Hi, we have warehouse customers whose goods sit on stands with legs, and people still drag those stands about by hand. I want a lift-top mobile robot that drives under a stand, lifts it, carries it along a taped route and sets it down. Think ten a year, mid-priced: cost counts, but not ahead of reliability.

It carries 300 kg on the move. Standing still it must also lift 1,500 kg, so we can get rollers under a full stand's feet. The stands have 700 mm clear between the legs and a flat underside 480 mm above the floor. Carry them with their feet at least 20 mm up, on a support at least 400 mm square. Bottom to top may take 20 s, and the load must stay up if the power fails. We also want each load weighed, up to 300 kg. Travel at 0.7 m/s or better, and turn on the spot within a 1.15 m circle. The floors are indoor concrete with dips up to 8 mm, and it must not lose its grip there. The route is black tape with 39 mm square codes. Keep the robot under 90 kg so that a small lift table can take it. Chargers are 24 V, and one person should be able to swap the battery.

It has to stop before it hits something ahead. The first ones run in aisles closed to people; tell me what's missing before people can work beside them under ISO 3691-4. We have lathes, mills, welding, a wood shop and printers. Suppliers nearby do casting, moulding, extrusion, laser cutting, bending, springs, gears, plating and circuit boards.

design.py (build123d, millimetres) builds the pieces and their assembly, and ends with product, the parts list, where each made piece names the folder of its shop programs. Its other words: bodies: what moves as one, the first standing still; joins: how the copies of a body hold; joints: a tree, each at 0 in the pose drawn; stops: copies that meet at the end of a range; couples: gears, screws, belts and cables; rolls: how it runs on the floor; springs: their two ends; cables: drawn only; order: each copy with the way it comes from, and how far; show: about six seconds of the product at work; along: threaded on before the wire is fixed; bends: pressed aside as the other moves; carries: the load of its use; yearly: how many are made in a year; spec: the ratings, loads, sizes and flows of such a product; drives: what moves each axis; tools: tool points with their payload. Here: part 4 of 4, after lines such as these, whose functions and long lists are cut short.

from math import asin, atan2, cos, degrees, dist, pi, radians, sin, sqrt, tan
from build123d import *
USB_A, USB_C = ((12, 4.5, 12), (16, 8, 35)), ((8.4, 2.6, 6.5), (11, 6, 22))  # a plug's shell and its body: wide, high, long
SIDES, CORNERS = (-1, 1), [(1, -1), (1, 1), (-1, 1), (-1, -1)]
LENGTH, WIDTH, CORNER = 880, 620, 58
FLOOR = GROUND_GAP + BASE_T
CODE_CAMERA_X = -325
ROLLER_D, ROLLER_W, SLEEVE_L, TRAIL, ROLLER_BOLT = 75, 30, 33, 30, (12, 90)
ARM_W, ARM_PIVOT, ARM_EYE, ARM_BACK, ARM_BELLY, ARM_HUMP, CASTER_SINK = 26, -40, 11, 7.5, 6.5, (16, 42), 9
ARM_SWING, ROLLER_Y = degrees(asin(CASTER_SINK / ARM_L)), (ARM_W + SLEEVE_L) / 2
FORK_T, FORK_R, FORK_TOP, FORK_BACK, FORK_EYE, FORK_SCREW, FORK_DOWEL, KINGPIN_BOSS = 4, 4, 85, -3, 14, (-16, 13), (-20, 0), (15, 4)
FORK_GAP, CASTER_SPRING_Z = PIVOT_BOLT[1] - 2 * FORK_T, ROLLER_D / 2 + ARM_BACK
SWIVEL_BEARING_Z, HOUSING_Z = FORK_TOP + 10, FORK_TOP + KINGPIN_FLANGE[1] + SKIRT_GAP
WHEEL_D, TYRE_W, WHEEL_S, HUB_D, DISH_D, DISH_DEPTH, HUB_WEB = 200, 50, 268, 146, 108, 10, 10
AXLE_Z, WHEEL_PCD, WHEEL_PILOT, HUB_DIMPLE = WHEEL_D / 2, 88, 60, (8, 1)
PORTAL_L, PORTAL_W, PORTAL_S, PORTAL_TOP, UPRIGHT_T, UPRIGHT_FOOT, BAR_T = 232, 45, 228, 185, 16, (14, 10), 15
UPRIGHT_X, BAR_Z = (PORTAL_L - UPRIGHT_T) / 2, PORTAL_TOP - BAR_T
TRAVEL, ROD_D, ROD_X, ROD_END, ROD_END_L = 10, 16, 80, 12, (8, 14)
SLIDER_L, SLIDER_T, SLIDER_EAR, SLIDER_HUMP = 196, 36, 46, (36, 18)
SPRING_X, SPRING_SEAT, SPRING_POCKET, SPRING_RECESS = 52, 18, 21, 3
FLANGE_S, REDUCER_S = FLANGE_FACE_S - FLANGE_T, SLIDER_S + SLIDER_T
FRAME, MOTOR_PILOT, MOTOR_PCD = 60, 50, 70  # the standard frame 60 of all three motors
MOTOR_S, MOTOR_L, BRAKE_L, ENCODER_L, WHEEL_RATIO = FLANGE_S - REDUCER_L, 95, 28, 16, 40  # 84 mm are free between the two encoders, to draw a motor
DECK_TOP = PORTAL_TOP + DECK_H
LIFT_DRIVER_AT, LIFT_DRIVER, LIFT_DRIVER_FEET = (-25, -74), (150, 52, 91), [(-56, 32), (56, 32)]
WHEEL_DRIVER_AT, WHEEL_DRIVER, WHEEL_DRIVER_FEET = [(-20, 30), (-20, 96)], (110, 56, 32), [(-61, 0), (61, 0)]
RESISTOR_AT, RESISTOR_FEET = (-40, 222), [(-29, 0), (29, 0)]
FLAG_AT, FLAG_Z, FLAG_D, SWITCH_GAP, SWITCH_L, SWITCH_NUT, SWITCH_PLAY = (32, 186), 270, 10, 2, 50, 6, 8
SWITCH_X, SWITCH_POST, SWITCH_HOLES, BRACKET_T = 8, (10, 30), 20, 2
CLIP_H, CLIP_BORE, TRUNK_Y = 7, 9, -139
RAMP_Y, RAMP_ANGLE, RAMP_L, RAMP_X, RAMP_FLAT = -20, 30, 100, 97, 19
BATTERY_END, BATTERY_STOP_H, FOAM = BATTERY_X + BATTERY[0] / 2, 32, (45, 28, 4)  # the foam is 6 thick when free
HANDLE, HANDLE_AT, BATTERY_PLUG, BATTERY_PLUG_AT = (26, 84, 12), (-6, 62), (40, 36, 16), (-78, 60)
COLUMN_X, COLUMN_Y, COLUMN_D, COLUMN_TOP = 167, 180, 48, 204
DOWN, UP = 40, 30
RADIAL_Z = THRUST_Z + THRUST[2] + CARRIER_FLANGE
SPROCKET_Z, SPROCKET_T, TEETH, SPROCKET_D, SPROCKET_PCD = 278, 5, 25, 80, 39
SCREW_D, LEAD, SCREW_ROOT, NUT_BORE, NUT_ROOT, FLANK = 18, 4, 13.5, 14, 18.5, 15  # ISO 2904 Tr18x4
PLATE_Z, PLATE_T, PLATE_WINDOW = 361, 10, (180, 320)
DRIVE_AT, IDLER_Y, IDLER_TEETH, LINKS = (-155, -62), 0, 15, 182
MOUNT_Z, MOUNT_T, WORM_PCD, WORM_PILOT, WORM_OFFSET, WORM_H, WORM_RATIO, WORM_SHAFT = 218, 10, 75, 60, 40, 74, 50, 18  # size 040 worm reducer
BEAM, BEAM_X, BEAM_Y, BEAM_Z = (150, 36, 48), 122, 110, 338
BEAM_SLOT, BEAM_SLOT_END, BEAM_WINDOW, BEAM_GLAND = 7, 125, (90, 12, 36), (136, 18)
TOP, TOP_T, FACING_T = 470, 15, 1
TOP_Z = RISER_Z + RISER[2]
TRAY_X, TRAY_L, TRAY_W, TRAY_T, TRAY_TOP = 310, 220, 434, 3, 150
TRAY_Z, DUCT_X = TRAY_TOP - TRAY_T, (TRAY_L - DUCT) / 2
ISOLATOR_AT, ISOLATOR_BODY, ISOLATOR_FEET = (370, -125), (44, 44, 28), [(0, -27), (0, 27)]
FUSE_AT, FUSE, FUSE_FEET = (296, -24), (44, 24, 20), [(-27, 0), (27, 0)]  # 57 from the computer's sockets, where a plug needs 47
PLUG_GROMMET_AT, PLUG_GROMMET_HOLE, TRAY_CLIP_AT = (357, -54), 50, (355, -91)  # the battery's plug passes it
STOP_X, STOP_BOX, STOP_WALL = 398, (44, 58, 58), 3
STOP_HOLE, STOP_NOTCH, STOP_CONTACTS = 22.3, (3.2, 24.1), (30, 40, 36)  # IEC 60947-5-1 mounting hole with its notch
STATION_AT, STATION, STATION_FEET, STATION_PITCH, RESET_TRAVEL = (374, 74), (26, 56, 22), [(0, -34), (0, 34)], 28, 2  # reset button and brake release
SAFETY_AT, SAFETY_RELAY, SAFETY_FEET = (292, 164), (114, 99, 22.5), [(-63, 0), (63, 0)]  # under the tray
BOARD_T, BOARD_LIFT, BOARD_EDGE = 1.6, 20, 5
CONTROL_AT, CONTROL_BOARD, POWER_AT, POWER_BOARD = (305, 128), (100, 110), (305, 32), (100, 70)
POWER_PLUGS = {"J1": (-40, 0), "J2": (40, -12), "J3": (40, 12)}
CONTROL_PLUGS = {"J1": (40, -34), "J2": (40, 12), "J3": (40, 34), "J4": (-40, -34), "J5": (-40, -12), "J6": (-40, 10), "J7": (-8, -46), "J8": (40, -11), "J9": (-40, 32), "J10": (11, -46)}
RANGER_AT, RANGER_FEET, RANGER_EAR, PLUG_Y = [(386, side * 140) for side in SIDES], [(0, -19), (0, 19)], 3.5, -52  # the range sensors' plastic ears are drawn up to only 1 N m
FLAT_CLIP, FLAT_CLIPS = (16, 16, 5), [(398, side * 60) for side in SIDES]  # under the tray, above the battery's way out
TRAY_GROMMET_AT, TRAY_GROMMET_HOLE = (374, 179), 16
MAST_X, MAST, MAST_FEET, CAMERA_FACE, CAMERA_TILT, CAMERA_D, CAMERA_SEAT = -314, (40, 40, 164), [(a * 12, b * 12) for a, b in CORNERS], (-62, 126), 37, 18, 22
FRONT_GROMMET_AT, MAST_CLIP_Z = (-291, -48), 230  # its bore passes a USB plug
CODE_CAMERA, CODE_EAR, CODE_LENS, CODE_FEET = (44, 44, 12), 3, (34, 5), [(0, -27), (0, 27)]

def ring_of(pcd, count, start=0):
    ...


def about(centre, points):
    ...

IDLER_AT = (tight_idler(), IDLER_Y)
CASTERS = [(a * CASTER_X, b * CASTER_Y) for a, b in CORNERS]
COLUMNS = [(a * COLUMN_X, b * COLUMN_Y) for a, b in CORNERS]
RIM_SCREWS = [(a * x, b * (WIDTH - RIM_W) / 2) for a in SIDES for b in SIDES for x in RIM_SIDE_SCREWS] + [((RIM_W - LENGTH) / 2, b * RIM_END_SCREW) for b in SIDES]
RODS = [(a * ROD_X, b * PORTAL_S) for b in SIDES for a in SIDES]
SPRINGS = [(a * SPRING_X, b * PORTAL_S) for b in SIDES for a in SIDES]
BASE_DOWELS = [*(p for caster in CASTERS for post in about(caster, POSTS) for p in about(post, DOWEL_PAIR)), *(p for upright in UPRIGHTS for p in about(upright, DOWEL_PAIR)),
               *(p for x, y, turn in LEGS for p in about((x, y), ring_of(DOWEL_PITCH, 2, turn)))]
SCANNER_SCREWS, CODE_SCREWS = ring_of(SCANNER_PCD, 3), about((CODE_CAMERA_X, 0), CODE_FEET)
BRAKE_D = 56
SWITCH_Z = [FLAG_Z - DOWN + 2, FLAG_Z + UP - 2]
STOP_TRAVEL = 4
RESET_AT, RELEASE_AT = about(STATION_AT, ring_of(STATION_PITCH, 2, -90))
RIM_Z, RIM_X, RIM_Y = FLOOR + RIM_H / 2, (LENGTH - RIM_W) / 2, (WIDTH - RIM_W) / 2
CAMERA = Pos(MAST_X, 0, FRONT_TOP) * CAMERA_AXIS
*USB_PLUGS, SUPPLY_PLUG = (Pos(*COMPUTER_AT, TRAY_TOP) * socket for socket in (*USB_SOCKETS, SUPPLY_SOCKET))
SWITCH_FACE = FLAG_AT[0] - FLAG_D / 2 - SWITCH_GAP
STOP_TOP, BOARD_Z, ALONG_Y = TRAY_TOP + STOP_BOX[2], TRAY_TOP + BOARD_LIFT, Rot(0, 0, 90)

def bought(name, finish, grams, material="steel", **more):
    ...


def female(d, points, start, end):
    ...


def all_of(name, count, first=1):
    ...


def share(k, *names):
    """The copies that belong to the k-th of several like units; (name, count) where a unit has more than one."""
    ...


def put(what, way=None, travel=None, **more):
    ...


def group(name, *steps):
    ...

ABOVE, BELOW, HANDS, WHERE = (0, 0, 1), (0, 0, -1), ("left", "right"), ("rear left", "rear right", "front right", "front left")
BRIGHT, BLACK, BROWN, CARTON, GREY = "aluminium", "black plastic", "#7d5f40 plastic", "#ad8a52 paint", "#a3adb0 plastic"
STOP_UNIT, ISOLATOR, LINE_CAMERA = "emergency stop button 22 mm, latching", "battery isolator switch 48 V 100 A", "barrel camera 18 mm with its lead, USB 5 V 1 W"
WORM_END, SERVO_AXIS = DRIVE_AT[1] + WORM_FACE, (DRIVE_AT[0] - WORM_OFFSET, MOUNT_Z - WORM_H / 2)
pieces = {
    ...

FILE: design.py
    "Stop button": bought(STOP_UNIT, "#ee4a1c plastic", 15, "PA6"),
    "Stop ring": bought("ring nut M22 x 1", BLACK, 2, "PA6", threads=[{"male": False, "d": 22, "pitch": 1, "from": [0, 0, 0], "to": [0, 0, 6]}]),
    "Isolator": bought(ISOLATOR, BLACK, 90, "PA6"),
    "Isolator knob": bought(ISOLATOR, "#ee4a1c plastic", 15, "PA6"),
    "Fuse": bought("fuse block with a minus stud and two blade fuses: 10 A and 5 A", BLACK, 50, "PA6"),
    "Range sensor": bought("ultrasonic range sensor, 70 degree lobe, with two self-testing stop outputs and a warning output, 12 V 0.6 W", BLACK, 25, "ABS"),
    "Charge plug": bought("XT60 charging socket", "#f2c811 plastic", 6, "PA6"),
    "Board spacer": bought("spacer 7 x 3.2 x 20", "white plastic", 1, "PA6"),
    "Scanner": bought("2D laser area scanner with its own field evaluation, two self-testing stop outputs and USB data, 12 V 3 W", BLACK, 190, "ABS", threads=female(3, SCANNER_SCREWS, 0, 7)),
    "Camera": bought(LINE_CAMERA, "white paint", 45, "aluminium"),
    "Focus ring": bought(LINE_CAMERA, "#1d4fb0 plastic", 3, "ABS"),
    "Radio": bought("Wi-Fi radio with whip, USB 5 V 1 W", BLACK, 25, "ABS"),
    "Sensor hub": bought("powered USB hub with inertial sensor, 12 V 7 W with its five ports loaded", BLACK, 20, "ABS"),
    "Code camera": bought("floor code camera with ring light, 70 degree lens, global shutter, 60 frames a second, USB 5 V 2 W", BLACK, 55, "ABS", threads=female(4, CODE_FEET, 0, -CODE_EAR - 4)),
    "Line sensor": bought("optical line sensor bar, USB 5 V 0.5 W", BLACK, 35, "ABS"),
}

# Every screw in a turning piece, the riser's bolts, the struts' studs and the columns' set screws take medium threadlocker.
bodies, joints, stops, couples, springs, joins, order = {"frame": ["Base plate-1"]}, [], [], [], [], [], [put("Base plate-1")]

# The rim is TIG welded in three frames: the front one, and a side rail with its corner each side of the gate rail.
for k, tubes in enumerate((["Side rail A-2", "Corner rail-3", "End rail-1", "Corner rail-4", "Side rail B-2"], ["Side rail A-1", "Corner rail-1"], ["Side rail B-1", "Corner rail-2"])):
    joins += [[a, b, "weld"] for a, b in zip(tubes, tubes[1:])]
    holders = ["End rail-1" if abs(x) == RIM_X else f"Side rail {'A' if x * y < 0 else 'B'}-{1 if x > 0 else 2}" for x, y in RIM_SCREWS]
    nuts = {f"Rim nut-{n + 1}": tube for n, tube in enumerate(holders) if tube in tubes}
    joins += [[nut, tube, "crimp"] for nut, tube in nuts.items()]
    order += [group(f"rim {k + 1}", put(tubes[0]), *(put(tube, ABOVE, 50) for tube in tubes[1:]), put(list(nuts), BELOW, 15)), put(f"@rim {k + 1}", ABOVE, 40)]
joins += [[pin, "Base plate-1", "press"] for pin in all_of("Base dowel", len(BASE_DOWELS))]
order += [put(all_of("Rim screw", len(RIM_SCREWS)), BELOW, 25), put(all_of("Base dowel", len(BASE_DOWELS)), ABOVE, 15), put(all_of("Battery stop", 3), ABOVE, 40), put(all_of("Battery stop screw", 6), ABOVE, 45),
          put("Battery foam-1", (1, 0, 0), 10), put(all_of("Post", 16), ABOVE, 70)]

OUT_OF_HUMP = (sin(radians(ARM_SWING)), 0, cos(radians(ARM_SWING)))
# To change a caster's wheels, jack up its corner and take out the rebound screw from below: the arm swings down, and the wheels' bolt comes clear of the base plate.
for k, (where, (x, y)) in enumerate(zip(WHERE, CASTERS)):
    one, left, right = lambda name: f"{name}-{k + 1}", (0, -1, 0), (0, 1, 0)
    plate = ("Rear caster plate-1", "Rear caster plate-2", "Front caster plate-1", "Front caster plate-2")[k]
    wheels, sleeves, bushes = (share(k, (name, 2)) for name in ("Caster wheel", "Caster sleeve", "Pivot bush"))
    dowels = share(k, ("Tray dowel", 4)) if x > 0 else []
    bodies[f"{where} fork"] = share(k, "Fork", "Kingpin", "Kingpin cap", "Kingpin screw", "Swivel inner ring", ("Fork screw", 2), "Fork dowel", "Pivot bolt", "Pivot nut", "Rebound screw", "Caster spring")
    bodies[f"{where} arm"] = share(k, "Caster arm", "Caster buffer", "Caster bolt", "Caster nut") + sleeves + bushes
    joints += [{"name": f"{where} swivel", "type": "hinge", "on": "frame", "moves": f"{where} fork", "at": [x, y, SWIVEL_BEARING_Z], "axis": [0, 0, 1]},
               {"name": f"{where} arm", "type": "hinge", "on": f"{where} fork", "moves": f"{where} arm", "at": [x + ARM_PIVOT, y, ROLLER_D / 2], "axis": [0, -1, 0], "range": [0, ARM_SWING]}]
    for name, wheel, side in zip(("caster", "twin caster"), wheels, SIDES):
        bodies[f"{where} {name} wheel"] = [wheel]
        joints += [{"name": f"{where} {name}", "type": "hinge", "on": f"{where} arm", "moves": f"{where} {name} wheel", "at": [x + TRAIL, y + side * ROLLER_Y, ROLLER_D / 2], "axis": [0, -1, 0]}]
    stops += [{"joint": f"{where} arm", "at": 0, "between": share(k, "Caster arm", "Rebound screw")}, {"joint": f"{where} arm", "at": ARM_SWING, "between": share(k, "Caster arm", "Kingpin")}]
    springs += [{"copy": one("Caster spring"), "from": [f"{where} arm", [x, y, CASTER_SPRING_Z]], "to": [f"{where} fork", [x, y, FORK_TOP]]}]
    joins += [[one("Swivel housing"), plate, "press"], [one("Swivel inner ring"), one("Kingpin"), "press"], [one("Fork dowel"), one("Kingpin"), "press"]]
    joins += [[one("Swivel circlip"), one("Swivel housing"), "snap"], [one("Caster buffer"), one("Caster arm"), "glue"]]
    joins += [[bush, one("Caster arm"), "press"] for bush in bushes] + [[pin, plate, "press"] for pin in dowels]
    order += [group(f"{where} arm", put(one("Caster arm")), put(one("Caster buffer"), OUT_OF_HUMP, 25), put(bushes[0], left, 15), put(bushes[1], right, 15), put([wheels[0], sleeves[0]], left, 15), put([wheels[1], sleeves[1]], right, 15),
                    put(one("Caster bolt"), left, 110), put(one("Caster nut"), right, 15)),
              group(f"{where} fork", put(one("Kingpin")), put(one("Fork dowel"), BELOW, 15), put(one("Fork"), BELOW, 20), put(share(k, ("Fork screw", 2)), BELOW, 20),
                    put(one("Caster spring"), BELOW, 20), put(f"@{where} arm", BELOW, 60), put(one("Pivot bolt"), left, 75), put(one("Pivot nut"), right, 15), put(one("Rebound screw"), BELOW, 65)),
              group(f"{where} caster", put(plate), *([put(dowels, ABOVE, 15)] if dowels else []), put(one("Swivel housing"), BELOW, 25), put(share(k, "Swivel outer ring", "Swivel inner ring"), BELOW, 25), put(one("Swivel circlip"), BELOW, 15),
                    put(f"@{where} fork", BELOW, 40), put(one("Kingpin cap"), ABOVE, 15), put(one("Kingpin screw"), ABOVE, 20)),
              put(f"@{where} caster", ABOVE, 130), put(share(k, ("Post screw", 8)), ABOVE, 90)]
order += [put(all_of("Upright", 4), ABOVE, 40), put(all_of("Upright screw", 8), ABOVE, 25), put(all_of("Guide rod", 4), ABOVE, 20)]

# The load springs are bonded to the slider. A motor is changed from below, through the base plate's middle window.
for k, (hand, side) in enumerate(zip(HANDS, SIDES)):
    one, out, inward = lambda name: f"{name}-{k + 1}", (0, side, 0), (0, -side, 0)
    clips, lower, spacers, upper, pads = (share(k, (name, 2)) for name in ("Bush circlip", "Lower bush", "Bush spacer", "Upper bush", "Load spring"))
    gearbox, motor = share(k, "Wheel reducer", "Wheel reducer output", "Wheel reducer input"), share(k, "Wheel motor", "Wheel rotor", "Wheel brake", "Wheel encoder")
    bodies[f"{hand} carrier"] = clips + lower + spacers + upper + pads + share(k, "Slider", ("Reducer screw", 6), "Wheel reducer", "Wheel motor", "Wheel brake", "Wheel encoder", ("Wheel motor screw", 4))
    bodies[f"{hand} wheel"] = share(k, "Wheel reducer output", "Wheel flange", "Flange dowel", ("Flange screw", 4), "Wheel hub", "Tyre", ("Wheel screw", 6))
    bodies[f"{hand} rotor"] = share(k, "Wheel rotor", "Wheel reducer input")
    joints += [{"name": f"{hand} suspension", "type": "slide", "on": "frame", "moves": f"{hand} carrier", "at": [0, side * PORTAL_S, AXLE_Z], "axis": [0, 0, 1], "range": [-TRAVEL, TRAVEL]},
               {"name": f"{hand} wheel", "type": "hinge", "on": f"{hand} carrier", "moves": f"{hand} wheel", "at": [0, side * FLANGE_S, AXLE_Z], "axis": [0, -1, 0]},
               {"name": f"{hand} rotor", "type": "hinge", "on": f"{hand} carrier", "moves": f"{hand} rotor", "at": [0, side * MOTOR_S, AXLE_Z], "axis": [0, -1, 0]}]
    stops += [{"joint": f"{hand} suspension", "at": -TRAVEL, "between": [one("Slider"), "Base plate-1"]}, {"joint": f"{hand} suspension", "at": TRAVEL, "between": [one("Slider"), one("Top bar")]}]
    couples += [{"follows": f"{hand} rotor", "drive": f"{hand} wheel", "ratio": WHEEL_RATIO, "between": [one("Wheel reducer input"), one("Wheel reducer output")], "unit": True}]
    springs += [{"copy": copy, "from": [f"{hand} carrier", [x, y, AXLE_Z + SPRING_SEAT]], "to": ["frame", [x, y, BAR_Z + SPRING_RECESS]]} for copy, (x, y) in zip(share(k, ("Spring", 2)), SPRINGS[2 * k:])]
    springs += [{"copy": pad, "from": [f"{hand} carrier", [x, y, AXLE_Z + SLIDER_EAR]], "to": ["frame", [x, y, BAR_Z]]} for pad, (x, y) in zip(pads, RODS[2 * k:])]  # they leave the bar in a dip
    joins += [[pad, one("Slider"), "glue"] for pad in pads] + [[clip, one("Slider"), "snap"] for clip in clips] + [[one("Flange dowel"), one("Wheel flange"), "press"], [one("Tyre"), one("Wheel hub"), "glue"]]
    order += [group(f"{hand} drive", put(one("Slider")), put(upper, BELOW, 100), put(spacers, BELOW, 65), put(lower, BELOW, 45), put(clips, BELOW, 10), put(pads, ABOVE, 25), put(gearbox, out, 75), put(share(k, ("Reducer screw", 6)), out, 25)),
              put(f"@{hand} drive", ABOVE, 140), put(share(k, ("Spring", 2)), ABOVE, 70), put(one("Top bar"), ABOVE, 20), put(share(k, ("Top bar screw", 4)), ABOVE, 30),
              put(motor, path=[[0, -32 * side, 0], [-15, 0, 0], [0, 0, -130]]), put(share(k, ("Wheel motor screw", 4)), inward, 150),
              group(f"{hand} flange", put(one("Wheel flange")), put(one("Flange dowel"), inward, 15)), put(f"@{hand} flange", out, 35), put(share(k, ("Flange screw", 4)), out, 25),
              group(f"{hand} wheel", put(one("Wheel hub")), put(one("Tyre"), out, 55)), put(f"@{hand} wheel", out, 60), put(share(k, ("Wheel screw", 6)), out, 30)]

bodies["platform"] = ["Lift plate-1", "Flag-1", "Amplifier-1", "Riser floor-1", "Top panel-1", "Facing-1", *(c for name, count in (
    ("Lift screw", 4), ("Screw guide", 4), ("Guide screw", 4), ("Screw block", 4), ("Block pin", 4), ("Plate screw", 9), ("Load beam", 4), ("Beam bolt", 8), ("Ball seat", 4), ("Ball washer", 4), ("Amplifier screw", 2),
    ("Riser side", 2), ("Riser end", 2), ("Riser rib", 2), ("Floor screw", 12), ("Riser washer", 4), ("Overload stop", 4), ("Overload stop nut", 4), ("Strike washer", 4), ("Plate clip", 1), ("Riser bolt", 4), ("Top screw", 8)) for c in all_of(name, count))]
bodies["drive sprocket"] = ["Worm output-1", "Drive hub-1", "Drive sprocket-1", "End washer-1", "End screw-1", *all_of("Drive sprocket screw", 6)]
bodies["lift rotor"], bodies["idler"], bodies["stop button"], bodies["isolator knob"] = ["Lift rotor-1", "Worm-1"], ["Idler-1"], ["Stop button-1"], ["Isolator knob-1"]
bodies["reset button"], bodies["release knob"] = ["Reset button-1"], ["Release knob-1"]
joints += [{"name": "lift", "type": "slide", "on": "frame", "moves": "platform", "at": [0, 0, PLATE_Z], "axis": [0, 0, 1], "range": [-DOWN, UP]},
           {"name": "drive sprocket", "type": "hinge", "on": "frame", "moves": "drive sprocket", "at": [*DRIVE_AT, MOUNT_Z], "axis": [0, 0, 1]},
           {"name": "lift rotor", "type": "hinge", "on": "frame", "moves": "lift rotor", "at": [SERVO_AXIS[0], WORM_END, SERVO_AXIS[1]], "axis": [0, 1, 0]},
           {"name": "idler", "type": "hinge", "on": "frame", "moves": "idler", "at": [*IDLER_AT, SPROCKET_Z], "axis": [0, 0, 1]},
           {"name": "stop button", "type": "slide", "on": "frame", "moves": "stop button", "at": [STOP_X, 0, STOP_TOP], "axis": [0, 0, 1], "range": [-STOP_TRAVEL, 0], "holds_by": ["Stop button-1", "Stop switch-1"]},
           {"name": "isolator", "type": "hinge", "on": "frame", "moves": "isolator knob", "at": [*ISOLATOR_AT, TRAY_TOP], "axis": [0, 0, 1], "range": [0, 90], "holds_by": ["Isolator knob-1", "Isolator-1"]},
           {"name": "reset", "type": "slide", "on": "frame", "moves": "reset button", "at": [*RESET_AT, TRAY_TOP], "axis": [0, 0, 1], "range": [-RESET_TRAVEL, 0], "holds_by": ["Reset button-1", "Control station-1"]},
           {"name": "brake release", "type": "hinge", "on": "frame", "moves": "release knob", "at": [*RELEASE_AT, TRAY_TOP], "axis": [0, 0, 1], "range": [0, 90], "holds_by": "hand"}]
stops += [{"joint": "lift", "at": -DOWN, "between": ["Screw guide-1", "Column-1"]}, {"joint": "lift", "at": UP, "between": ["Screw guide-1", "Head-1"]}]

order += [put(all_of("Motor leg", 3), ABOVE, 40), put(all_of("Leg screw", 6), BELOW, 30),
          group("tensioner", put("Idler slide-1"), put("Idler stud-1", ABOVE, 20), put("Stud screw-1", BELOW, 30), put(["Idler-1", "Idler inner ring-1"], ABOVE, 15), put("Idler screw-1", ABOVE, 25)),
          group("lift drive", put(["Worm reducer-1", "Worm output-1", "Worm-1"]), put(["Lift motor-1", "Lift rotor-1"], (0, 1, 0), 40), put(all_of("Lift motor screw", 4), (0, 1, 0), 20),
                put("Motor plate-1", ABOVE, 75), put(all_of("Worm reducer screw", 4), ABOVE, 25)),
          put("@lift drive", ABOVE, 100), put(all_of("Leg screw", 6, 7), ABOVE, 30), put("Jack block-1", ABOVE, 20), put(all_of("Jack block screw", 2), ABOVE, 25), put("@tensioner", ABOVE, 20), put("Jack screw-1", (-1, 0, 0), 70),
          put("Drive hub-1", ABOVE, 50), put("Drive sprocket-1", ABOVE, 15), put(all_of("Drive sprocket screw", 6), ABOVE, 15), put("End washer-1", ABOVE, 10), put("End screw-1", ABOVE, 20)]

for k, (where, (x, y)) in enumerate(zip(WHERE, COLUMNS)):
    one = lambda name: f"{name}-{k + 1}"
    bodies[f"{where} nut"] = share(k, "Nut carrier", "Lift nut", "Sprocket", ("Sprocket screw", 6), "Thrust shaft washer", "Head inner ring")
    joints += [{"name": f"{where} nut", "type": "hinge", "on": "frame", "moves": f"{where} nut", "at": [x, y, RADIAL_Z], "axis": [0, 0, 1]}]
    couples += [{"follows": f"{where} nut", "drive": "lift", "ratio": -360 / LEAD, "between": [one("Lift nut"), one("Lift screw")]}]
    joins += [[one("Head inner ring"), one("Nut carrier"), "press"], [one("Thrust shaft washer"), one("Nut carrier"), "press"], [one("Circlip"), one("Head"), "snap"], [one("Block pin"), one("Screw block"), "press"]]
    order += [group(f"{where} screw", put(one("Lift screw")), put(one("Screw guide"), BELOW, 15), put(one("Guide screw"), BELOW, 25)),
              group(f"{where} carrier", put(one("Nut carrier")), put(share(k, "Thrust shaft washer", "Thrust housing washer"), BELOW, 20), put(share(k, "Head inner ring", "Head outer ring"), ABOVE, 50)),
              group(f"{where} jack", put(one("Column")), put(one("Column set screw"), (x / COLUMN_X, 0, 0), 25), put(f"@{where} screw", ABOVE, 60), put(one("Head"), ABOVE, 170), put(share(k, ("Head screw", 4)), ABOVE, 70), put(f"@{where} carrier", ABOVE, 155), put(one("Circlip"), ABOVE, 120),
                    put(one("Lift nut"), ABOVE, 120, lead=LEAD, at=[x, y, 0]), put(one("Sprocket"), ABOVE, 90), put(share(k, ("Sprocket screw", 6)), ABOVE, 25),
                    put(one("Ball seat"), ABOVE, 25), put(one("Ball washer"), ABOVE, 25), put(one("Screw block"), ABOVE, 20), put(one("Block pin"), (0, y / COLUMN_Y, 0), 40))]
couples += [*({"follows": "drive sprocket", "drive": f"{WHERE[k]} nut", "between": ["Drive sprocket-1", f"Sprocket-{k + 1}"], "belt": "Chain-1", "crossed": True} for k in (0, 3)),
            *({"follows": "idler", "drive": f"{WHERE[k]} nut", "between": ["Idler-1", f"Sprocket-{k + 1}"], "belt": "Chain-1"} for k in (1, 2)),
            {"follows": "lift rotor", "drive": "drive sprocket", "ratio": WORM_RATIO, "between": ["Worm-1", "Worm output-1"], "unit": True}]

# Ducts, cable mounts, foam, facing, radio and hub are self-adhesive; the facing peels off for service. The strike washers are bonded under the riser.
joins += [[copy, "Tray-1", "glue"] for copy in ("Inner duct-1", *all_of("Rear duct", 2), *all_of("Side duct", 2), "Tray clip-1", *all_of("Flat clip", 2))]
joins += [[clip, "Deck-1", "glue"] for clip in all_of("Deck clip", 4)] + [[washer, "Riser floor-1", "glue"] for washer in all_of("Strike washer", 4)]
joins += [[a, b, "glue"] for a, b in (("Deck duct-1", "Deck-1"), ("Ramp duct-1", "Duct ramp-1"), ("Radio-1", "Sensor plate-1"), ("Sensor hub-1", "Sensor plate-1"), ("Facing-1", "Top panel-1"),
                                      ("Plate clip-1", "Lift plate-1"), ("Mast clip-1", "Camera mast-1"), ("Battery foam-1", "Battery stop-1"))]
joins += [["Charge plug-1", "Rear duct-1", "glue"]]  # a socket on flying leads, parked on hook-and-loop tape and taken in the hand to plug in
joins += [["Grommet-1", "Deck-1", "snap"], ["Tray grommet-1", "Tray-1", "snap"], ["Plug grommet-1", "Tray-1", "snap"], ["Front grommet-1", "Sensor plate-1", "snap"]]
joins += [[nut, "Deck-1", "crimp"] for nut in all_of("Deck nut", 14)] + [[nut, "Tray-1", "crimp"] for nut in all_of("Tray nut", 11)]
joins += [["Stop contacts-1", "Stop switch-1", "clamp"], ["Battery plug-1", "Battery-1", "press"], ["Mast insert-1", "Camera mast-1", "press"]]
joins += [[plug, "Computer-1", "press"] for plug in (*all_of("USB plug", 2), "Supply plug-1")]
DOWN_RAMP = (sin(radians(RAMP_ANGLE)), 0, cos(radians(RAMP_ANGLE)))
OUT_OF_SEAT, OUT_OF_BROW = (-cos(radians(CAMERA_TILT)), 0, -sin(radians(CAMERA_TILT))), (-sin(radians(CAMERA_TILT)), 0, cos(radians(CAMERA_TILT)))
order += [put("Line sensor-1", BELOW, 12), put(all_of("Sensor screw", 2, 3), BELOW, 12),
          group("sensors", put("Sensor plate-1"), put(["Front grommet-1", "Scanner-1", "Camera mast-1", "Radio-1", "Sensor hub-1"], ABOVE, 30), put(all_of("Scanner screw", 3) + all_of("Mast screw", 4), BELOW, 18),
                put("Code camera-1", BELOW, 20), put(all_of("Sensor screw", 2), ABOVE, 12), put("Mast insert-1", OUT_OF_BROW, 10),
                put(["Camera-1", "Focus ring-1"], OUT_OF_SEAT, 30), put("Camera screw-1", OUT_OF_BROW, 15), put("Mast clip-1", (1, 0, 0), 10)),
          put("@sensors", ABOVE, 60), put(all_of("Sensor plate screw", 4), ABOVE, 12),
          group("stop", put("Stop box-1"), put(["Stop switch-1", "Stop button-1"], ABOVE, 45), put("Stop ring-1", BELOW, 60), put("Stop contacts-1", BELOW, 55)),
          group("tray", put("Tray-1"), put(["Tray grommet-1", "Plug grommet-1", "Tray clip-1", *all_of("Tray nut", 9)], ABOVE, 15), put(all_of("Tray nut", 2, 10) + all_of("Flat clip", 2), BELOW, 15),
                put(["Computer-1", "Isolator-1", "Isolator knob-1", "Fuse-1", "Control station-1", "Reset button-1", "Release knob-1"], ABOVE, 30), put([*all_of("Range sensor", 2), "Safety relay-1"], BELOW, 20),
                put(all_of("Computer screw", 4), ABOVE, 40), put("Supply plug-1", (1, 0, 0), 8), put("Computer case-1", ABOVE, 50), put(all_of("USB plug", 2), (0, 1, 0), 20),
                put(all_of("Tray unit screw", 9), ABOVE, 15), put(all_of("Tray unit screw", 2, 10) + all_of("Range sensor screw", 4), BELOW, 15), put("@stop", ABOVE, 30), put(all_of("Box screw", 2), BELOW, 18),
                put(all_of("Board spacer", 8), ABOVE, 10), put(["Control board-1", "Power board-1"], ABOVE, 20), put(all_of("Board screw", 8), ABOVE, 30)),
          put(all_of("Tray leg", 4), ABOVE, 20), put("@tray", ABOVE, 100), put(all_of("Tray screw", 8), ABOVE, 50),
          put("Inner duct-1", ABOVE, 60), put(all_of("Rear duct", 2), ABOVE, 30), put(all_of("Side duct", 2), ABOVE, 30), put("Charge plug-1", (1, 0, 0), 15)]
for k, (hand, pinned, jacked) in enumerate((("left", "front", "rear"), ("right", "rear", "front"))):
    way = (-SIDES[k], 0, 0)
    order += [group(f"{hand} strut", put(share(k, "Strut")), put(share(k, "Strut stud"), way, 20), put(share(k, "Strut nut"), way, 20)),
              group(f"{hand} jacks", put(f"@{pinned} {hand} jack"), put(f"@{hand} strut", way, 60), put(f"@{jacked} {hand} jack", way, 60)), put(f"@{hand} jacks", ABOVE, 280)]
order += [put(all_of("Column screw", 16), BELOW, 30),
          group("deck", put("Deck-1"), put(["Grommet-1", "Switch post-1", *all_of("Deck nut", 14)], ABOVE, 15), put(all_of("Switch post screw", 2) + all_of("Deck clip", 4), BELOW, 15),
                put(all_of("Limit switch", 2), (-1, 0, 0), 30), put(all_of("Switch nut", 2), (1, 0, 0), 15), put(all_of("Switch nut", 2, 3), (-1, 0, 0), 30)),
          put("@deck", ABOVE, 200), put(all_of("Deck screw", 4), ABOVE, 40), put(["Lift driver-1", "Fan guard-1", "Terminal strip-1", "Power strip-1"], ABOVE, 60),
          put([*all_of("Wheel driver", 2), "Contactor-1", "Bus block-1", "Precharge resistor-1", "Duct ramp-1"], ABOVE, 60), put(all_of("Deck unit screw", 14), ABOVE, 110), put("Deck duct-1", ABOVE, 40), put("Ramp duct-1", DOWN_RAMP, 30),
          put("Chain-1", in_place="wound"),  # laid round the sprockets open, and closed by its connecting link
          put(all_of("Slide washer", 2), ABOVE, 50), put(all_of("Slide screw", 2), ABOVE, 50),  # once the jack screw has drawn the chain taut
          group("lift frame", put("Lift plate-1"), put(["Load beam-1", "Load beam-2"], (1, 0, 0), 70), put(["Load beam-3", "Load beam-4"], (-1, 0, 0), 70), put(all_of("Beam bolt", 8), BELOW, 35),
                put(["Amplifier-1", "Flag-1", "Plate clip-1"], BELOW, 20), put(all_of("Amplifier screw", 2), BELOW, 12), put("Plate screw-9", ABOVE, 25)),
          put("@lift frame", ABOVE, 110), put(all_of("Plate screw", 8), ABOVE, 25), put(all_of("Overload stop nut", 4), ABOVE, 10), put(all_of("Overload stop", 4), ABOVE, 25),
          group("riser", put("Riser floor-1"), put(all_of("Riser side", 2), ABOVE, 20), put(all_of("Riser end", 2), ABOVE, 80), put(all_of("Riser rib", 2), ABOVE, 80), put(all_of("Floor screw", 12), BELOW, 40),
                put(all_of("Strike washer", 4), BELOW, 10)),
          put("@riser", ABOVE, 30), put(all_of("Riser washer", 4), ABOVE, 75), put(all_of("Riser bolt", 4), ABOVE, 100),
          put("Top panel-1", ABOVE, 20), put(all_of("Top screw", 8), ABOVE, 40), put("Facing-1", ABOVE, 10),  # the load cells are then zeroed; with 300 kg on, the overload stops are set and the cells calibrated
          put("Battery-1", (1, 0, 0), 400), put("Battery stop-4", (1, 0, 0), 210), put(all_of("Thumb screw", 2), path=[[0, 0, 42], [210, 0, 0]]), put("Battery plug-1", (1, 0, 0), 230),
          put("Gate rail-1", path=[[0, 0, 40], [30, 0, 0]]), put(all_of("Gate screw", 2), ABOVE, 50)]


def lead(d, colour, *corners, body="frame"):
    """A cable through corners, each rounded to three and a half diameters. A corner (x, y, z, body) moves with that body."""
    spots, owners = [Vector(*c[:3]) for c in corners], [c[3] if len(c) > 3 else body for c in corners]
    ways = [(b - a).normalized() for a, b in zip(spots, spots[1:])]
    points = [(owners[0], spots[0], ways[0])]
    for owner, spot, before, after in zip(owners[1:], spots[1:], ways, ways[1:]):
        reach = max(3.5 * d * tan(radians(before.get_angle(after)) / 2), d)
        points += [(owner, spot - before * reach, before), (owner, spot + after * reach, after)]
    points.append((owners[-1], spots[-1], ways[-1]))
    return {"d": d, "finish": f"{colour} rubber", "through": [[owner, [round(v, 2) for v in spot], [round(v, 3) for v in way]] for owner, spot, way in points]}


def up_the_ramp(across, high, end_x):
    """A lane from the tray, through the ramp's duct, to the deck."""
    y, slope, foot = RAMP_Y + across, radians(RAMP_ANGLE), TRAY_TOP + high + 1
    crest, level = RAMP_X + (high + 1) * tan(slope / 2), DECK_TOP + BRACKET_T + high
    return [(crest + (level - foot) / tan(slope), y, foot), (crest, y, level), (end_x, y, level)]


def plug(board_at, place, height, pin=0, mouth=0):
    """Up from a board's plug; mouth is the height of a screw terminal's wire entry."""
    x, y = board_at[0] + place[0], board_at[1] + place[1] + pin
    return [(x, y, BOARD_Z + BOARD_T + mouth), (x, y, height)]


def to_safety_relay(lane, height):
    """Down one of the lanes in the tray's grommet, and on to the relay's terminals."""
    x, y = about(TRAY_GROMMET_AT, ring_of(7, 5, -18))[lane]
    low = 134 if x < TRAY_GROMMET_AT[0] - 1 else 130
    return [(x, y, height), (x, y, low), (RELAY_BACK, y, low)]


def cell_entry(a, b):
    return a * (BEAM_X + BEAM_GLAND[0]), b * (BEAM_Y - BEAM[1] / 2 + 3)


def over(d, colour, start, end, height):
    """An arch from one upright terminal to another."""
    return lead(d, colour, start, (*start[:2], height), (*end[:2], height), end)


FUSE_TOP, BUS_TOP, PLUG_TOP, DRIVER_BACK = TRAY_TOP + FUSE[2], DECK_TOP + 22, DECK_TOP + WHEEL_DRIVER[2] + 8, LIFT_DRIVER_AT[1] + LIFT_DRIVER[1] / 2
PACK_PLUG_X, PACK_PLUG_Z, CONTACTS_Z = BATTERY_END + BATTERY_PLUG[0] - 1, FLOOR + BATTERY_PLUG_AT[1], STOP_TOP - 10 - STOP_CONTACTS[2]
MOTOR_PLUG_S, BRAKE_S, (RELAY_FRONT, RELAY_BACK) = MOTOR_S - MOTOR_L + 18, MOTOR_S - MOTOR_L - BRAKE_L / 2, (SAFETY_AT[0] + side * SAFETY_RELAY[0] / 2 for side in SIDES)
TRUNK_Z, MAST_LEAD_X, CROSSING_X, CROSSING_Z = PORTAL_TOP - CLIP_H, MAST_X + MAST[0] / 2 + CLIP_H, FLAT_CLIPS[0][0], TRAY_Z - FLAT_CLIP[2] / 2
HUB_LEAD, SERIAL_LEAD, SUPPLY_LEAD = (tuple((place * Pos(0, 0, size[1][2])).position) for place, size in zip((*USB_PLUGS, SUPPLY_PLUG), (USB_A, USB_A, USB_C)))
power, control = (lambda name, *way: plug(POWER_AT, POWER_PLUGS[name], *way)), (lambda name, *way: plug(CONTROL_AT, CONTROL_PLUGS[name], *way))
# Rails
#   24 V, 60 A (100 A for 10 s), in 10 mm2: battery > 70 A fuse on the pack > plug > isolator > contactor > bus block > two wheel drivers (30 A peak each) and the lift driver (20 A at most).
#      The wheels draw 25 A together at their rating and 50 A at their peak, and the lift 16 A and 20 A; the controller never runs both at once.
#   24 V, 2 A: isolator > 5 A fuse > power board J1 and the safety relay's contacts 23 and 33, ahead of the contactor. Charging: socket > 10 A fuse > the isolator's battery stud.
#   5 V, 2.4 A of 3: power board J2 > the computer's supply socket.
#   12 V, 2.5 A of 3: power board J3 > powered hub (camera, code camera, line sensor and radio, by USB), and > control board J1 > safety relay, scanner and range sensors (J2), contactor coil (J4) and brakes (J9).
#   No two sockets on the boards are alike, so that no plug fits another voltage.
# Stop circuit
#   The safety relay has four inputs of two channels each: two of the stop button's contacts, the scanner's stop outputs, and those of each rear range sensor.
#   The scanner's field reaches 0.5 m ahead of the rim, and the robot stops from 0.785 m/s in 0.27 m. The wheel drivers reverse at 0.3 m/s at most; the rear fields reach 0.5 m, and are muted until a wheel turns backward.
#   The relay stays off until the reset button (J8) is pressed, in series with the contactor's mirror contact (J4): a welded contactor bars the reset.
#   Contact 13-14 (J2) feeds relay K1 > contactor coil and relay K2 > release switch (J8) > both brakes (J9). Contact 23-24 feeds the safe torque off inputs of all three drivers.
#   Contact 33-34 charges the bus through the 10 ohm resistor; the controller closes K1 when the bus is up.
#   A stop thus cuts torque, supply and brake coils by wire, whatever the bus or the software does; the brakes take the robot's energy, and the lift's screws lock themselves.
#   The microcontroller pulses a watchdog for each frame from the computer. After 0.1 s without a pulse K1 and K2 drop, whether either of the two hangs or their lead comes out.
#   To push the robot, the release switch is held against its spring: it opens channel 1, so that no drive can start, and feeds the brakes through the stop button's third contact (J10).
#   The brakes fall in when it is let go, or when the stop button is pressed. With a flat battery the charger feeds it, through its socket.
# Motors and signals
#   Each wheel motor's phases and encoder: one cable to its wheel driver, through the deck's grommet. The lift motor's phases and encoder, both limit switches and the fan: the lift driver.
#   RS-485: control board J5 > right wheel driver > left wheel driver > lift driver. Load cells > amplifier > control board J6. The range sensors' warning outputs: J3.
#   The computer's two USB sockets: the hub, with the scanner's data, and J7, by a 5 V USB serial lead. The wheel drivers' direction outputs return to the safety relay in the safe torque off lead.
cables = [
    # The battery's leads rise through the tray's large grommet, about 85 inside the robot's outline.
    lead(6, "red", (PACK_PLUG_X, -85, PACK_PLUG_Z), (300, -85, PACK_PLUG_Z), (TRAY_CLIP_AT[0], -54, PACK_PLUG_Z), (TRAY_CLIP_AT[0], -54, TRAY_TOP + CLIP_H), (TRAY_CLIP_AT[0], -103, TRAY_TOP + CLIP_H)),
    lead(6, "black", (PACK_PLUG_X, -71, PACK_PLUG_Z), (296, -71, PACK_PLUG_Z), (352, -41, PACK_PLUG_Z), (352, -41, 195), (311, -22, 195), (311, -22, FUSE_TOP)),
    lead(6, "red", (384, -103, 167), (384, -42, 167), (349, -7, 167), (262, -7, 167), (244, -14, 167), *up_the_ramp(6, 16, 60), (60, 140, 232), (10, 140, 232), (10, 152, 292), (-33, 152, 292), (-33, 152, DECK_TOP + 56)),
    over(6, "red", (-57, 152, DECK_TOP + 56), (-14, -12, BUS_TOP), 296),
    lead(6, "black", (FUSE_AT[0] - FUSE[0] / 2, -26, 160), (250, -26, 160), (236, -26, 158), *up_the_ramp(-6, 7, 31)),
    *(over(4, colour, (x, -12, BUS_TOP), (23, y, PLUG_TOP), z) for colour, x, y, z in (("red", -7, 22, 272), ("black", 12, 29, 272), ("red", -1, 80, 280), ("black", 19, 87, 280))),
    *(lead(5, colour, (x, -25, BUS_TOP), (x, -25, 275), (x, DRIVER_BACK, 275)) for colour, x in (("red", -10), ("black", 14))),
    lead(7, "black", (-63, 36, PLUG_TOP), (-63, 36, 284), (-60, -23, 284), (-60, -23, 145), (-48, -MOTOR_PLUG_S, 137, "left carrier"), (-11, -MOTOR_PLUG_S, 137, "left carrier")),
    lead(7, "black", (-63, 96, PLUG_TOP), (-63, 96, 294), (-68, -15, 294), (-68, -15, 145), (-55, MOTOR_PLUG_S, 137, "right carrier"), (-11, MOTOR_PLUG_S, 137, "right carrier")),
    lead(3, "red", *control("J9", 216), (228, 70, 208), (241, -20, 158), *up_the_ramp(0, 7, 72), (48, -38, 226), (-30, -38, 230), (-54.5, -17, 245), (-54.5, -17, 130),
         (-48, -BRAKE_S, AXLE_Z, "left carrier"), (-BRAKE_D / 2, -BRAKE_S, AXLE_Z, "left carrier")),
    lead(3, "red", (-BRAKE_D / 2, 6 - BRAKE_S, AXLE_Z, "left carrier"), (-44, 6 - BRAKE_S, AXLE_Z, "left carrier"), (-70, 0, 90), (-44, BRAKE_S, AXLE_Z, "right carrier"), (-BRAKE_D / 2, BRAKE_S, AXLE_Z, "right carrier")),
    lead(3, "yellow", (RELAY_FRONT, 128, 134), (215, 128, 134), (180, 128, 150), (106, 128, 150), (106, 116, 268), (-63, 114, 268), (-63, 114, PLUG_TOP)),
    over(3, "yellow", (-63, 80, PLUG_TOP), (-63, 48, PLUG_TOP), 268),
    lead(3, "yellow", (-63, 12, PLUG_TOP), (-63, 12, 270), (-76, -4, 270), (-76, DRIVER_BACK, 270)),
    lead(3, "red", (RELAY_FRONT, 136, 134), (215, 136, 134), (180, 136, 150), (102, 136, 150), (102, 136, 252), (62, RESISTOR_AT[1], 252), (12, RESISTOR_AT[1], 225), (-16, RESISTOR_AT[1], 225)),
    lead(3, "red", (-56, RESISTOR_AT[1], DECK_TOP + 16), (-56, RESISTOR_AT[1], 250), (-60, 196, 262), (-60, 176, 266), (-60, 156, 266)),
    lead(7, "black", (-92, DRIVER_BACK, 254), (-92, 100, 254), (-195, 106, 254), (-195, 106, SERVO_AXIS[1] + FRAME / 2 + 12)),
    *(lead(3, "black", (SWITCH_FACE - SWITCH_L, FLAG_AT[1], z), (-82, FLAG_AT[1], z), (-82, DRIVER_BACK, z)) for z in SWITCH_Z),
    lead(3, "grey", *control("J5", 200, 0, 9.8), (244, 60, 196), (244, -14, 158), *up_the_ramp(6, 7, 70), (70, 44, 223), (70, 122, 223), (46, 122, 223), (46, 122, 276), (23, 110, 276), (23, 110, PLUG_TOP)),
    over(3, "grey", (27.5, 102, PLUG_TOP), (27.5, 46, PLUG_TOP), 268),
    lead(3, "grey", (23, 12, PLUG_TOP), (23, 12, 290), (36, DRIVER_BACK + 16, 290), (36, DRIVER_BACK, 290)),
    lead(3, "red", *control("J4", 194), (238, 50, 190), (238, -20, 167), *up_the_ramp(0, 16, 68), (68, 131, 232), (20, 131, 240), (0, 160, 240), (-21, 160, 240)),
    lead(3, "black", *control("J6", 206), (232, 70, 200), (232, -26, 167), *up_the_ramp(-6, 16, 62), (62, -26, 262), (66, -84, 275), (92, -84, 300), (86, -12, 352, "platform"), (115, -12, 352, "platform")),
    *(lead(2.5, "black", (*cell_entry(1, side), BEAM_Z + BEAM_GLAND[1]), (cell_entry(1, side)[0], side * 74, BEAM_Z + BEAM_GLAND[1]), (190, side * 16, 352), (155, side * 16, 352), body="platform") for side in SIDES),
    *(lead(2.5, "black", (*cell_entry(-1, side), BEAM_Z + BEAM_GLAND[1]), (cell_entry(-1, side)[0], side * 74, BEAM_Z + BEAM_GLAND[1]), (-170, side * 1.5, PLATE_Z - CLIP_H), (115, side * 1.5, PLATE_Z - CLIP_H), body="platform") for side in SIDES),
    lead(3, "red", (377, -103, 172), (377, -90, 172), (336, -84, 200), (292, -32, 200), (292, -32, FUSE_TOP)),
    lead(3, "red", (360, -103, 172), (360, -92, 172), (332, -78, 184), (299, -32, 184), (299, -32, FUSE_TOP)),
    lead(3, "red", (287, -17, FUSE_TOP), (287, -17, 202), *power("J1", 202, -3.8, 15)[::-1]),
    lead(3, "black", (278, -17, FUSE_TOP), (278, -17, 192), (246, 14, 200), *power("J1", 200, 3.8, 15)[::-1]),
    lead(2.5, "red", (294, -17, FUSE_TOP), (294, -17, 222), (378, 150, 222), *to_safety_relay(1, 222)),
    lead(4, "black", SUPPLY_LEAD, (378, *SUPPLY_LEAD[1:]), (384, -204, 186), (234, -204, 184), (234, -92, 200), (300, -64, 212), *power("J2", 212)[::-1]),
    lead(3, "yellow", *power("J3", 192, 5, 9.8), *control("J1", 192)[::-1]),
    lead(3, "black", SERIAL_LEAD, (SERIAL_LEAD[0], -45, SERIAL_LEAD[2]), (SERIAL_LEAD[0], -45, 208), *control("J7", 208)[::-1]),
    lead(2.5, "red", (388, 4, CONTACTS_Z), (388, 4, 152.5), (363, 4, 152.5), (365, 26, 164), (365, STATION_AT[1] - STATION[1] / 2, 164)),
    lead(2.5, "red", (408, 0, CONTACTS_Z), (408, 0, 152.5), (432, 0, 152.5), (436, 50, 176), (420, 90, 196), *to_safety_relay(0, 192)),
    lead(2.5, "red", (STOP_X, -4, CONTACTS_Z), (STOP_X, -4, 152.5), (364, -4, 152.5), (364, -4, 200), *control("J10", 200)[::-1]),
    lead(2.5, "red", (381, STATION_AT[1] + STATION[1] / 2, 166), (381, 140, 166), *to_safety_relay(4, 180)),
    lead(3, "red", *control("J8", 200), (366, 130, 196), (366, 122, 166), (366, STATION_AT[1] + STATION[1] / 2, 166)),
    lead(3, "yellow", *control("J2", 204), *to_safety_relay(3, 204)),
    lead(3, "black", *control("J3", 198), *to_safety_relay(2, 198)),
    lead(3, "black", (RANGER_AT[1][0] - 12, RANGER_AT[1][1], 134), (RELAY_BACK, RANGER_AT[1][1], 134)),
    lead(3, "black", (393, RANGER_AT[0][1] + 14, 138), (393, -112, 138), (CROSSING_X, -95, CROSSING_Z), (CROSSING_X, 90, CROSSING_Z), (366, 119, 134), (RELAY_BACK, 119, 134)),
    lead(4, "yellow", (-363, 27, 124), (-330, 56, 124), (-262, 100, 126), (-236, 141, TRUNK_Z), (150, 141, TRUNK_Z), (190, 144, 150), (215, 144, 134), (RELAY_FRONT, 144, 134)),
    lead(3, "red", (428, PLUG_Y - 8, 166), (428, -140, 160), (424, -150, 190), (385, -92, 206), (340, -78, 192), (306, -32, 192), (306, -32, FUSE_TOP)),
    lead(3, "black", (428, PLUG_Y - 8, 159), (434, -110, 156), (432, -104, 190), (390, -80, 184), (340, -72, 186), (314, -32, 186), (314, -32, FUSE_TOP)),
    lead(5, "black", HUB_LEAD, (HUB_LEAD[0], -40, HUB_LEAD[2]), (240, -40, 196), (226, -80, 192), (222, TRUNK_Y - 2, 184), (150, TRUNK_Y - 1.6, TRUNK_Z), (-215, TRUNK_Y - 1.6, TRUNK_Z), (-246, -116, 125), (-271, -116, 125)),
    lead(3, "yellow", *power("J3", 218, -5, 9.8), (326, -70, 218), (232, -76, 208), (212, TRUNK_Y + 2.6, 180), (150, TRUNK_Y + 2.6, TRUNK_Z), (-213, TRUNK_Y + 2.6, TRUNK_Z), (-246, -108, 126), (-271, -108, 126)),
    lead(3, "black", (-311, -116, 123), (-330, -116, 123)),
    lead(3, "black", (-306, -101, 124), (-306, -84, 124), (-345, -45, 124), (-363, -27, 124)),
    lead(3, "black", (-277, -101, 125), (-277, -20, 125), (MAST_LEAD_X, 0, 170), tuple((CAMERA * Pos(0, 0, -111)).position), tuple((CAMERA * Pos(0, 0, -CAMERA_SEAT)).position)),
    lead(3, "black", (-287, -101, 128), (-287, FRONT_GROMMET_AT[1], 128), (-287, FRONT_GROMMET_AT[1], 106), (-287, -10, 106), (CODE_CAMERA_X + CODE_CAMERA[0] / 2, -10, 106)),
    lead(3, "black", (-295, -101, 128), (-295, -52, 128), (-295, -52, 52), (-376, -52, 52), (-376, -52, 24), (-391, -52, 24)),
]

PAYLOAD_KG, STANDING_KG = 300, 1500  # rated in travel, and lifted at rest
product = {
    "name": "Lift-top warehouse mobile robot",
    "yearly": 10,
    "pieces": pieces, "bodies": bodies, "joins": joins, "joints": joints, "stops": stops, "couples": couples, "springs": springs, "cables": cables, "order": order,
    "bends": [share(k, "Caster buffer", "Kingpin") for k in range(len(CASTERS))],
    # Wheels: 0.76 N m x 40 x 0.92. Lift: 1.27 N m x 50 x 0.6 x 0.95 on Tr18x4, which takes 1.9 N mm for each newton at a friction of 0.15.
    # The lift driver gives no more than the motor's rated 20 A, so the peak is also the stall: 38 N m at the worm wheel, and at worst 290 MPa of shear in one block pin, which bears 780.
    "drives": [*({"joint": f"{hand} wheel", "by": share(k, "Wheel motor", "Wheel rotor"), "rated": 28, "peak": 56, "speed": 450, "brake": True} for k, hand in enumerate(HANDS)),
               {"joint": "lift", "by": ["Lift motor-1", "Lift rotor-1"], "rated": 15000, "peak": 19000, "speed": 4, "brake": False}],
    "tools": [{"on": "Facing-1", "at": [0, 0, TOP_Z + TOP_T + FACING_T], "payload_kg": PAYLOAD_KG}],
    "carries": [{"on": ["Facing-1"], "newtons": round(9.81 * PAYLOAD_KG)}],
    "rolls": {"along": [-1, 0, 0], "wheels": [[f"{hand} wheel", f"Tyre-{k + 1}"] for k, hand in enumerate(HANDS)] + [[f"{where} {name}", f"Caster wheel-{2 * k + n}"] for k, where in enumerate(WHERE) for n, name in enumerate(("caster", "twin caster"), 1)]},
    "show": [{"move": {"lift": -DOWN}, "seconds": 1}, {"move": {"roll": 400}, "seconds": 1.5}, {"move": {"lift": UP}, "seconds": 1.5}, {"move": {"roll": 0}, "seconds": 1.5}, {"move": {"lift": 0}, "seconds": 0.7}],
    "spec": {"size": [LENGTH, 2 * (WHEEL_S + TYRE_W), TOP_Z + TOP_T + FACING_T], "grams": 70000, "volts": 24,
             "loads": [{"on": "Facing-1", "newtons": round(9.81 * STANDING_KG), "way": [0, 0, -1]}]},
}
